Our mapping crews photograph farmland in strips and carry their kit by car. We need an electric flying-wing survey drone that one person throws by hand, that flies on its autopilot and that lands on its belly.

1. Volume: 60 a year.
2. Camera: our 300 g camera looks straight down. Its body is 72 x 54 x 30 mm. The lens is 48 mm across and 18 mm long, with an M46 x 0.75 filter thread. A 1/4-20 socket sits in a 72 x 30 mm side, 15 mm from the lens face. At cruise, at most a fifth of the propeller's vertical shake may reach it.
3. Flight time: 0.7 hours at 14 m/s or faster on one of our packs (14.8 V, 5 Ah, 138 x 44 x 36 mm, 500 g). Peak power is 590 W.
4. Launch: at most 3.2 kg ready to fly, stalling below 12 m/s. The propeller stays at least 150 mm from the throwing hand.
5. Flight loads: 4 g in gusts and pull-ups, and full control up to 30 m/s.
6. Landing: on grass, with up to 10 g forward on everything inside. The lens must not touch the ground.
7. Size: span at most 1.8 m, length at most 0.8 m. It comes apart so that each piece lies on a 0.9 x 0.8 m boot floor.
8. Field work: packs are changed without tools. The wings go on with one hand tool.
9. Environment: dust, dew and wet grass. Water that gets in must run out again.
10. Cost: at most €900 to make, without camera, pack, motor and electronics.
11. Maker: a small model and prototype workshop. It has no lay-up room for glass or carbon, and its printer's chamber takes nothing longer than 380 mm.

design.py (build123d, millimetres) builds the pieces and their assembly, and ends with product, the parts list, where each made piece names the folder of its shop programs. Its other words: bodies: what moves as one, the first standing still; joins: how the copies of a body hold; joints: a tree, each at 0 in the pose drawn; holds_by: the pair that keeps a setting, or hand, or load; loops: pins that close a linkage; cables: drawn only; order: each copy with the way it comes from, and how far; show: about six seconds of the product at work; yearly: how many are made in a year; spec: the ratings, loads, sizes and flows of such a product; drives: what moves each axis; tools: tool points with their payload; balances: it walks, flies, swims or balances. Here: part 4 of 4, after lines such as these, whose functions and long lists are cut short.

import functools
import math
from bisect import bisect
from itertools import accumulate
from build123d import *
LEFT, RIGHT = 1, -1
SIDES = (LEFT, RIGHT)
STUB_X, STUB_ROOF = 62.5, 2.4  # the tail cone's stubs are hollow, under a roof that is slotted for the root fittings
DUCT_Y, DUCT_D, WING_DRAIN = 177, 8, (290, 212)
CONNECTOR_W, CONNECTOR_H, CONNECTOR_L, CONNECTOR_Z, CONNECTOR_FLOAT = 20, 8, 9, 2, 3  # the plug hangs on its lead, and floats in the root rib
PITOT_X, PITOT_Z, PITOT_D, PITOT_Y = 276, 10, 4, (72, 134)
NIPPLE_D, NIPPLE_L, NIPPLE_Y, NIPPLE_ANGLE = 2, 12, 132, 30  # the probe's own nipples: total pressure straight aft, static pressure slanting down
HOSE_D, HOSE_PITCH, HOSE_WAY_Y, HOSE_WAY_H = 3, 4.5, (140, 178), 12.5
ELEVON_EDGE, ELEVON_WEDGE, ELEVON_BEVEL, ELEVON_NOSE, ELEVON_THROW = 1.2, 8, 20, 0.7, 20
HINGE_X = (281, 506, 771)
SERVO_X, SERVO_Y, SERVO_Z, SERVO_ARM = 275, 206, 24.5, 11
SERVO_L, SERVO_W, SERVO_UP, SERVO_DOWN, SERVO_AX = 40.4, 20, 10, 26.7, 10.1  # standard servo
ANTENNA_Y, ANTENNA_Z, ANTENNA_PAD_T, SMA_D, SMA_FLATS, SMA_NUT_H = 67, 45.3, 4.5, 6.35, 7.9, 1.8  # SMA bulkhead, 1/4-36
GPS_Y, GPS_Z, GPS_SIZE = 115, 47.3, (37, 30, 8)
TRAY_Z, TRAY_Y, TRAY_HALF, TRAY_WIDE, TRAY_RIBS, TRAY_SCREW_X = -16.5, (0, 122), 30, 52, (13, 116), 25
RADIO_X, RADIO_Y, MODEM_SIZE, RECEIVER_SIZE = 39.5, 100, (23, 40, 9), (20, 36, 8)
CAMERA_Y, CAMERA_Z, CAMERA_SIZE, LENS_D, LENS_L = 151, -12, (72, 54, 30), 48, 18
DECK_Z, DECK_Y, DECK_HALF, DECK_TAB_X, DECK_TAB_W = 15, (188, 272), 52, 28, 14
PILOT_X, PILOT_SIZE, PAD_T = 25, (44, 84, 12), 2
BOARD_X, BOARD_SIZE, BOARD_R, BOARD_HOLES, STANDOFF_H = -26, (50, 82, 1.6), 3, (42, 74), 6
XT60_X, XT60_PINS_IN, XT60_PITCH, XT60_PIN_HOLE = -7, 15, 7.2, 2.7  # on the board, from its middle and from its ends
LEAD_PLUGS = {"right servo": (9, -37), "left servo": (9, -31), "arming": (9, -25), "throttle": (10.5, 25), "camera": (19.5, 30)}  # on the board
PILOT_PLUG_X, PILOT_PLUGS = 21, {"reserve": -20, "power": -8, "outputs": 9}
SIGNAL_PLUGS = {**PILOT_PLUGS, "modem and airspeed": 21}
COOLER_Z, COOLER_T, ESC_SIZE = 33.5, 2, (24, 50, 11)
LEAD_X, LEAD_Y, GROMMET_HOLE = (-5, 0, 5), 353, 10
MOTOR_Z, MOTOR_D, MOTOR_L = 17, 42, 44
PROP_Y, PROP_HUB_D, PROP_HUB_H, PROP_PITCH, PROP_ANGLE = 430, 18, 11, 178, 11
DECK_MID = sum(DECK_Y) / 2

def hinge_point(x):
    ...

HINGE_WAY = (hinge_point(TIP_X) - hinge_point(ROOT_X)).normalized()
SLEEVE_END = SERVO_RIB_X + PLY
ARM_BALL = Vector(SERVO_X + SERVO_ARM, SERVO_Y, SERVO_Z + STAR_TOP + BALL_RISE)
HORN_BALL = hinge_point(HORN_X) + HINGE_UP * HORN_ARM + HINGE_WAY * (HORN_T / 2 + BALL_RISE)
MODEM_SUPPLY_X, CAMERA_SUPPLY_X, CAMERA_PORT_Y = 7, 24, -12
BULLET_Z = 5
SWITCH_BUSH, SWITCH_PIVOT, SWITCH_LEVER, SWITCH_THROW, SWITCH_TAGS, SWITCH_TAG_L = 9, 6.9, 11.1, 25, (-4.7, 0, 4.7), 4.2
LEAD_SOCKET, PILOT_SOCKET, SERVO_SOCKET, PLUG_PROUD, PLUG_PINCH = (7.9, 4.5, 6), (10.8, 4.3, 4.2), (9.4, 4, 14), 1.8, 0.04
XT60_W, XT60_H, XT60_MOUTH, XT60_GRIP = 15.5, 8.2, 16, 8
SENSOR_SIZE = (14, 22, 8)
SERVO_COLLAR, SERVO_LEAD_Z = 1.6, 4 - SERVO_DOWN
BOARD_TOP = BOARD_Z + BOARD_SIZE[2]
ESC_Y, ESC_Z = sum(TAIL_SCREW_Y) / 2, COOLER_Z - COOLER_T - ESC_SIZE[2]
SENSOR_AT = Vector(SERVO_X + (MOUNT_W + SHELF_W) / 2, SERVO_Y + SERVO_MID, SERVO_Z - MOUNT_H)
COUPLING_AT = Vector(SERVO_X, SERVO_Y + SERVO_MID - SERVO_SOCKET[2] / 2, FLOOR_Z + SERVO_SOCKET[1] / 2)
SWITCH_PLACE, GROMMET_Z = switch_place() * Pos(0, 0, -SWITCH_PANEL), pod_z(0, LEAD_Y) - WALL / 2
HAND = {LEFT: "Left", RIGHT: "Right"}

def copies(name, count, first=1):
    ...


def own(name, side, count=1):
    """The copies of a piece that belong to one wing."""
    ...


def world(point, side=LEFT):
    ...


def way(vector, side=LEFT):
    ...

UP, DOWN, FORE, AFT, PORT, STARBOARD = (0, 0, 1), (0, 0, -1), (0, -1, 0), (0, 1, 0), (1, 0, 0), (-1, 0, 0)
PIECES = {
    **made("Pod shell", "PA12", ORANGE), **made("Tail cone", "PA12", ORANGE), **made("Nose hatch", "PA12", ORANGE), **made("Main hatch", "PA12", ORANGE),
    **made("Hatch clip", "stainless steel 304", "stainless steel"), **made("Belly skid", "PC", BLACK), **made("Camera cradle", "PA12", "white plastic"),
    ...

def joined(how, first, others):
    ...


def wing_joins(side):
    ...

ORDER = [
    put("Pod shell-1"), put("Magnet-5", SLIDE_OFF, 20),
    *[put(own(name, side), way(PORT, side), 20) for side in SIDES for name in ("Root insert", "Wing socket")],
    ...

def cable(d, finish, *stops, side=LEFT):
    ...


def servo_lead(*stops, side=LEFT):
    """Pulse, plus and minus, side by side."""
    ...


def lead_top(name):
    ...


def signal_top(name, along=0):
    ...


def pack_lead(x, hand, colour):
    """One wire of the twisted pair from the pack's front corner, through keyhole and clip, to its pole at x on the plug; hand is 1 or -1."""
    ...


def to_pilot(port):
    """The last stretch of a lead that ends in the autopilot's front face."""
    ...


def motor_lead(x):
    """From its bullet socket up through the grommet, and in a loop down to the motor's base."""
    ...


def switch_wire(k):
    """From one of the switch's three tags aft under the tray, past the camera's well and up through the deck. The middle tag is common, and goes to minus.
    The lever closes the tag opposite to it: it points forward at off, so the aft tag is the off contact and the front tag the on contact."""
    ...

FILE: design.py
def plug_lead(z, out):
    """From a wing's plug in a loop over the main sleeve, which lets it be drawn 70 mm out of the wing, and on to the servo rib; out is how far it lies outside the loop's middle."""
    return [((PLUG_BACK, DUCT_Y + 2 - 2 * out, CONNECTOR_Z), PORT), ((85 - out, 191, z), AFT), ((85 - out, 209, z), AFT), ((97, 221 + out, z), PORT), ((109 + out, 209, z), FORE),
            ((109 + out, 191, z), FORE), ((126 + out, DUCT_Y + 1.5 - out, 0), PORT), ((SLEEVE_END + 1, DUCT_Y + 1.5 - out, 0), PORT)]


XT60_END = XT60_MOUTH + XT60_GRIP + BOARD_SIZE[1] / 2 - XT60_PINS_IN
POLES = [(BOARD_X + XT60_X + k * XT60_PITCH / 2, k, colour) for k, colour in ((-1, "red rubber"), (1, "black rubber"))]
PLUG_Z, SOCKET_BACK, PLUG_BACK = BOARD_TOP + XT60_H / 2, STUB_X - CONNECTOR_L, STUB_X + CONNECTOR_L
CORE_D, DATA_WIRE, PACK_LEAD_FAN = 1.2, "grey plastic", 5
OVER_PILOT = DECK_Z + PAD_T + PILOT_SIZE[2] + 2
LEAD_OUT = Vector(SERVO_X, SERVO_Y - SERVO_AX + 1.5, SERVO_Z + SERVO_LEAD_Z)
NIPPLE_AT = Vector(PITOT_X, NIPPLE_Y, PITOT_Z)
PORT_AT = SENSOR_AT + Vector(0, -SENSOR_SIZE[1] / 2 - 3, 3 - SENSOR_SIZE[2])
CABLES = [
    *[pack_lead(*pole) for pole in POLES],
    # The controller's leads lie in a loop, so that their plug reaches out of the hatch.
    *[cable(3.5, colour, ((x, DECK_MID + XT60_END, PLUG_Z), AFT), ((x + 3, 303 - 2 * k, 10), (0, 1, -2)), ((-5, 314 - 3 * k, -12), PORT), ((29, 320 - 3.6 * k, 10), UP),
            ((ESC_SIZE[0] / 2, 324 - 3.6 * k, ESC_Z + BULLET_Z), STARBOARD)) for x, k, colour in POLES],
    *[motor_lead(x) for x in LEAD_X],
    cable(2, "white plastic", (lead_top("throttle"), UP), ((-9.5, 262, 37.5), (1, 1.5, 0)), ((-3, 277, 31), (1, 4, -2)), ((0, ESC_Y - ESC_SIZE[1] / 2, ESC_Z + 6), AFT)),
    *[switch_wire(k) for k in range(len(SWITCH_TAGS))],
    *[cable(2, colour, (signal_top(name), UP), ((5, DECK_MID + y, 39), PORT), ((PILOT_X - 10, DECK_MID + y, DECK_Z + PAD_T + PILOT_SIZE[2] - 2), DOWN))
      for (name, y), colour in zip(PILOT_PLUGS.items(), ("red rubber", "red rubber", DATA_WIRE))],
    # Camera, modem and airspeed sensor each have a supply lead of their own from the power board, which runs forward over the autopilot.
    cable(2, "red rubber", (lead_top("camera"), UP), ((3, 258, 38.5), (4, -1, 0)), ((CAMERA_SUPPLY_X + 12, 240, OVER_PILOT + 2.5), FORE), ((CAMERA_SUPPLY_X + 5, 192, OVER_PILOT + 2.5), (-1, -6, 0)),
          ((CAMERA_SUPPLY_X, 153, OVER_PILOT), FORE), ((CAMERA_SUPPLY_X, CAMERA_Y + CAMERA_PORT_Y, CAMERA_Z + CAMERA_SIZE[2] - 2), DOWN)),
    cable(2, "red rubber", (signal_top("modem and airspeed", -1), UP), ((3, 249, 35.5), (6, -1, 0)), ((26, 234, OVER_PILOT), FORE), ((35, 186, OVER_PILOT), (1, -4, 0)),
          ((RADIO_X + MODEM_SUPPLY_X, 122, 29), FORE), ((RADIO_X + MODEM_SUPPLY_X, RADIO_Y, 6), DOWN), ((RADIO_X + MODEM_SUPPLY_X, RADIO_Y, TRAY_Z + MODEM_SIZE[2] - 2), DOWN)),
    cable(2, "red rubber", (signal_top("modem and airspeed", 1.5), UP), ((3, 252, 35.5), (8, -1, 0)), ((30, 236, OVER_PILOT), (1, -3, 0)), ((40, 192, OVER_PILOT), (1, -5, 0)),
          ((45.5, DUCT_Y - 1, 19), DOWN), ((45.5, DUCT_Y - 1, 10), DOWN), ((SOCKET_BACK, DUCT_Y - 1, CONNECTOR_Z), PORT)),
    *servo_lead((lead_top("right servo"), UP), ((-26, 190, 38), (-3, -1, 0)), ((-35, 186, 37.5), (-2, -1, 0)), ((-48, DUCT_Y + 3, 25), DOWN), ((-48, DUCT_Y, 9), DOWN), ((-SOCKET_BACK, DUCT_Y, CONNECTOR_Z), STARBOARD)),
    *servo_lead((lead_top("left servo"), UP), ((-8, 196, 38), (3, -1, 0)), ((35, 183, 36), PORT), ((48, DUCT_Y + 5, 25), DOWN), ((48, DUCT_Y + 5, 9), DOWN), ((SOCKET_BACK, DUCT_Y + 5, CONNECTOR_Z), PORT)),
    cable(2, DATA_WIRE, ((SOCKET_BACK, DUCT_Y - 6, CONNECTOR_Z), STARBOARD), ((46, DUCT_Y - 8, 12), UP), *to_pilot("airspeed")),
    cable(2, DATA_WIRE, ((-RADIO_X, RADIO_Y + 10, TRAY_Z + RECEIVER_SIZE[2] - 2), UP), ((-RADIO_X, RADIO_Y + 11, 18), UP), ((-28, 126, 31), (1, 1, 0)), ((0, 157, 28), (1, 2, 0)), *to_pilot("receiver")),
    cable(2, DATA_WIRE, ((RADIO_X, RADIO_Y + 10, TRAY_Z + MODEM_SIZE[2] - 2), UP), ((RADIO_X + 2, RADIO_Y + 12, 10), UP), ((RADIO_X + 3, 127, 23), AFT), *to_pilot("modem")),
    # The leads of antenna and satellite module lie in loops, so that a hatch can be lifted and its lead unplugged.
    cable(2, "black rubber", ((RADIO_X, RADIO_Y - 10, TRAY_Z + MODEM_SIZE[2] - 2), UP), ((RADIO_X, RADIO_Y - 9, 18), UP), ((35, 107, 32), AFT), ((24, 119, 33), STARBOARD), ((14, 107, 33), FORE),
          ((14, 78, 35), FORE), ((2.75, ANTENNA_Y, ANTENNA_Z - ANTENNA_PAD_T - 5), STARBOARD)),
    cable(2, "black rubber", ((0, GPS_Y, GPS_Z), DOWN), ((0, GPS_Y, 43), DOWN), ((-3, GPS_Y - 10, 34), FORE), ((-6, 93, 34), FORE), ((-17, 82, 34), STARBOARD), ((-28, 93, 35), AFT),
          ((-14, 127, 38), (1, 1.5, 0)), ((12, 160, 34), (1, 3, 0)), *to_pilot("satellite")),
    cable(2, DATA_WIRE, ((0, CAMERA_Y + CAMERA_PORT_Y, CAMERA_Z + CAMERA_SIZE[2] - 2), UP), ((11, CAMERA_Y - 4, 27), (3, 2, 0)), *to_pilot("camera")),
    # The lead to each servo's socket has a loop, so that the socket reaches out of the wing.
    *[core for side in SIDES for core in servo_lead(
        *plug_lead(11, 0), ((284, DUCT_Y + 5, -4), (2, 1, 0)), ((318, 205, -4), AFT), ((307, 215, -5), STARBOARD), ((295, 200, -6), (-1, -2, 0)), ((284, 190, -6), STARBOARD),
        ((COUPLING_AT.X, 199, COUPLING_AT.Z), AFT), (COUPLING_AT, AFT), side=side)],
    # Each servo's own lead runs round it, with slack to lift it out.
    *[core for side in SIDES for core in servo_lead(
        (LEAD_OUT, FORE), ((SERVO_X + 10, 186, 0), PORT), ((SERVO_X + 20, 197, 0), AFT), ((SERVO_X + 20, 225, -3), AFT), ((SERVO_X + 9, 235.5, -4), STARBOARD),
        ((COUPLING_AT.X, 227, COUPLING_AT.Z), FORE), (COUPLING_AT + Vector(0, SERVO_SOCKET[2] + PLUG_PROUD, 0), FORE), side=side)],
    cable(2, DATA_WIRE, *plug_lead(15, 3), ((290, 181, 1), (2, 1, 0)), ((311, 208, 6), AFT),
          ((311, 230, 10), AFT), ((303, 238, 12), STARBOARD), (SENSOR_AT + Vector(0, SENSOR_SIZE[1] / 2, -SENSOR_SIZE[2] / 2), FORE)),
    # Each hose runs unbroken from one of the probe's nipples to the sensor.
    *[cable(HOSE_D, "white rubber", (NIPPLE_AT + heading * (NIPPLE_L - 4), heading), ((PITOT_X, 156, z), AFT), ((PITOT_X, 172, z), AFT), ((283, 183, z + 3), (1, 1, 0)),
            (PORT_AT + Vector((k - 0.5) * HOSE_PITCH, 0, 0), AFT))
      for k, (heading, z) in enumerate(((Vector(AFT), PITOT_Z - 1), (Vector(AFT).rotate(Axis.X, -NIPPLE_ANGLE), 3)))],
]

product = {
    "name": "Flying-wing survey drone",
    "yearly": 60,
    "pieces": PIECES,
    "bodies": {
        "airframe": ["Pod shell-1"],
        "propeller": ["Motor bell-1", "Propeller-1", "Propeller washer-1", "Spinner nut-1"],
        "switch lever": ["Switch lever-1"],
        **{f"{HAND[side].lower()} {body}": names for side in SIDES for body, names in {
            "elevon": [f"{HAND[side]} elevon-1", *own("Elevon horn", side), *own("Horn plate", side), *own("Horn screw", side), *own("Moving leaf", side, 3),
                       *own("Leaf rivet", side, 12)[6:], *own("Rivet washer", side, 12)[6:], own("Link ball", side, 2)[1], own("Ball nut", side, 2)[1]],
            "servo arm": [*own("Servo output", side), *own("Servo arm", side), *own("Arm screw", side), own("Link ball", side, 2)[0], own("Ball nut", side, 2)[0]],
            "pushrod": [*own("Pushrod", side), *own("Pushrod sleeve", side), *own("Link socket", side, 2)]}.items()}},
    "joins": [
        *joined("glue", "Pod shell-1", ["Tail cone-1", "Front frame-1", "Main frame-1", "Rear frame-1", "Belly skid-1", "Lens seal-1", "Magnet-5", "Main pod sleeve-1", "Rear pod sleeve-1", *copies("Wing socket", 2)]),
        *joined("press", "Pod shell-1", copies("Root insert", 2)),  # knurled, and melted in
        *[[damper, plate, "snap"] for damper in copies("Damper", 4) for plate in ("Pod shell-1", "Camera cradle-1")],
        *joined("press", "Tail cone-1", copies("Tail insert", 4)), *joined("press", "Nose hatch-1", copies("Hatch insert", 2)),  # knurled, and melted in
        *joined("glue", "Avionics deck-1", ["Main frame-1", "Rear frame-1"]), ["Battery tray-1", "Trim stud-1", "glue"],
        # These stick by adhesive tape, and are peeled off to be changed
        *joined("glue", "Battery tray-1", ["Hook tape-1", "Modem-1", "Receiver-1"]), ["Battery-1", "Loop tape-1", "glue"], *joined("glue", "Autopilot pad-1", ["Avionics deck-1", "Autopilot-1"]),
        ["Cooling plate-1", "Motor controller-1", "glue"], ["Main hatch-1", "Satellite module-1", "glue"], ["Left servo mount-1", "Airspeed sensor-1", "glue"],
        *[[strap, held, "tie"] for strap in copies("Battery strap", 2) for held in ("Battery-1", "Battery tray-1")],  # drawn tight, and closed by their hooks and loops
        *[join for kind, count in (("Power", 2), ("Lead", len(LEAD_PLUGS)), ("Signal", len(SIGNAL_PLUGS))) for plug, socket in zip(copies(f"{kind} plug", count), copies(f"{kind} socket", count))
          for join in (["Power board-1", socket, "solder"], [plug, socket, "press"])],  # the plugs are held by sprung contacts or a latch
        *joined("glue", "Tail cone-1", ["Magnet-1", "Magnet-3"]), *joined("glue", "Main hatch-1", ["Magnet-2", "Magnet-4"]), ["Nose hatch-1", "Magnet-6", "glue"],
        *[[f"Magnet-{k}", f"Magnet-{k + 1}", "magnet"] for k in (1, 3, 5)],
        *joined("glue", "Pitot sleeve-1", ["Left upper core-1", "Left upper skin-1", "Pitot tube-1"]),
        *wing_joins(LEFT), *wing_joins(RIGHT)],
    "joints": [
        {"name": "propeller", "type": "hinge", "on": "airframe", "moves": "propeller", "at": world((0, PROP_Y, MOTOR_Z)), "axis": list(FORE)},
        {"name": "arming", "type": "hinge", "on": "airframe", "moves": "switch lever", "at": world((SWITCH_PLACE * Pos(0, 0, SWITCH_PIVOT)).position), "axis": list(UP),
         "range": [0, SWITCH_THROW], "holds_by": ["Arming switch-1", "Switch lever-1"]},
        *[joint for side in SIDES for hand in [HAND[side].lower()] for joint in (
            {"name": f"{hand} elevon", "type": "hinge", "on": "airframe", "moves": f"{hand} elevon", "at": world(hinge_point(HINGE_X[1]), side),
             "axis": way(HINGE_WAY * side, side), "range": [-ELEVON_THROW, ELEVON_THROW]},
            {"name": f"{hand} servo", "type": "hinge", "on": "airframe", "moves": f"{hand} servo arm", "at": world((SERVO_X, SERVO_Y, SERVO_Z + SERVO_UP), side), "axis": [0, 0, -side]},
            {"name": f"{hand} link", "type": "ball", "on": f"{hand} servo arm", "moves": f"{hand} pushrod", "at": world(ARM_BALL, side), "axis": list(UP)})]],
    "loops": [{"type": "ball", "between": [f"{HAND[side].lower()} pushrod", f"{HAND[side].lower()} elevon"], "at": world(HORN_BALL, side), "axis": way(HINGE_WAY, side)} for side in SIDES],
    "drives": [
        {"joint": "propeller", "by": ["Motor base-1", "Motor bell-1"], "rated": 0.33, "peak": 0.43, "speed": 60000},
        *[{"joint": f"{HAND[side].lower()} elevon", "by": own("Servo case", side) + own("Servo output", side), "rated": 0.49, "peak": 1.48, "speed": 220} for side in SIDES]],
    "tools": [{"on": "Camera cradle-1", "at": world((0, CAMERA_Y, CAMERA_Z)), "payload_kg": 0.3}],
    "balances": True,  # it flies
    # Rails and leads:
    # The main switch, outside on the nose, sets or clears a latch: its on contact turns on transistors Q1 and Q2 right behind the battery's XT60, and Q3 then holds them on.
    #   Only its off contact, closed for a quarter of a second, lets go: motor controller, servos and avionics are then without power. An open contact, wire or plug changes nothing.
    # 14.8 V, 38 A at full throttle: battery, XT60, Q1 and Q2 side by side, 50 A fuse F3 and shunt on the power board, XT60, 50 A controller, three phases to the sensorless motor,
    #   which the controller also brakes. On a full pack the autopilot holds the power to 590 W by the shunt's reading.
    # 6 V, 4 A: 4 A fuse F1 and regulator U1, then a 2 A fuse for each side (F4, F5), so that a short takes one elevon only; a three-wire lead through each wing connector
    #   and the socket under the servo to that servo (2 A at stall, own driver and potentiometer).
    # 5 V, 0.85 A, avionics: 2 A fuse F2 and regulator U2. Behind it 2 A fuse F6 and the power lead, on two contacts a pole, give 0.62 A to the autopilot, which feeds only
    #   receiver and satellite module, through current-limited ports; that lead also carries current and voltage readings. The modem (0.2 A) has 0.5 A fuse F9 and its own lead,
    #   and the airspeed sensor 0.25 A fuse F10 and its own pair through the left wing connector.
    # 5.2 V, 0.62 A, reserve: from the 6 V rail through diode D3 and 2 A fuse F8, by a lead and plug of its own, to the autopilot's second input.
    # 5 V, 0.7 A and 2 A peak, camera: from behind the shunt through 1 A fuse F7 and regulator U4, which limits its own current, by its own lead.
    #   The autopilot's leads to camera, modem and airspeed sensor carry signals only.
    # The autopilot's three pulse outputs return to the power board. It gives throttle only after the throw, when the hand is clear of the propeller.
    # Leads of several signal wires are drawn as one cable, and without their plugs at the bought modules
    "cables": CABLES,
    "order": ORDER,
    "show": [
        {"move": {"arming": SWITCH_THROW}, "seconds": 0.3},
        {"move": {"left elevon": 18, "right elevon": 18, "propeller": 360}, "seconds": 1.2},
        {"move": {"left elevon": 0, "right elevon": 0, "propeller": 1080}, "seconds": 1, "steady": True},
        {"move": {"left elevon": 18, "right elevon": -18, "propeller": 1800}, "seconds": 1, "steady": True},
        {"move": {"left elevon": -18, "right elevon": 18, "propeller": 2880}, "seconds": 1.4, "steady": True},
        {"move": {"left elevon": -10, "right elevon": -10, "propeller": 3600}, "seconds": 1, "steady": True},
        {"move": {"left elevon": 0, "right elevon": 0, "propeller": 3960}, "seconds": 1}],
    "spec": {"grams": 2400, "size": [1604, 715, None], "volts": 14.8, "watts": 590, "run_hours": 0.7,
             "loads": [{"on": "Motor bell-1", "newtons": 25, "way": list(FORE)}, {"on": "Battery-1", "newtons": 50, "way": list(FORE)},  # thrust; a landing at 10 g
                       *[{"joint": f"{hand.lower()} elevon", "newton_metres": 0.49} for hand in HAND.values()]]},
}
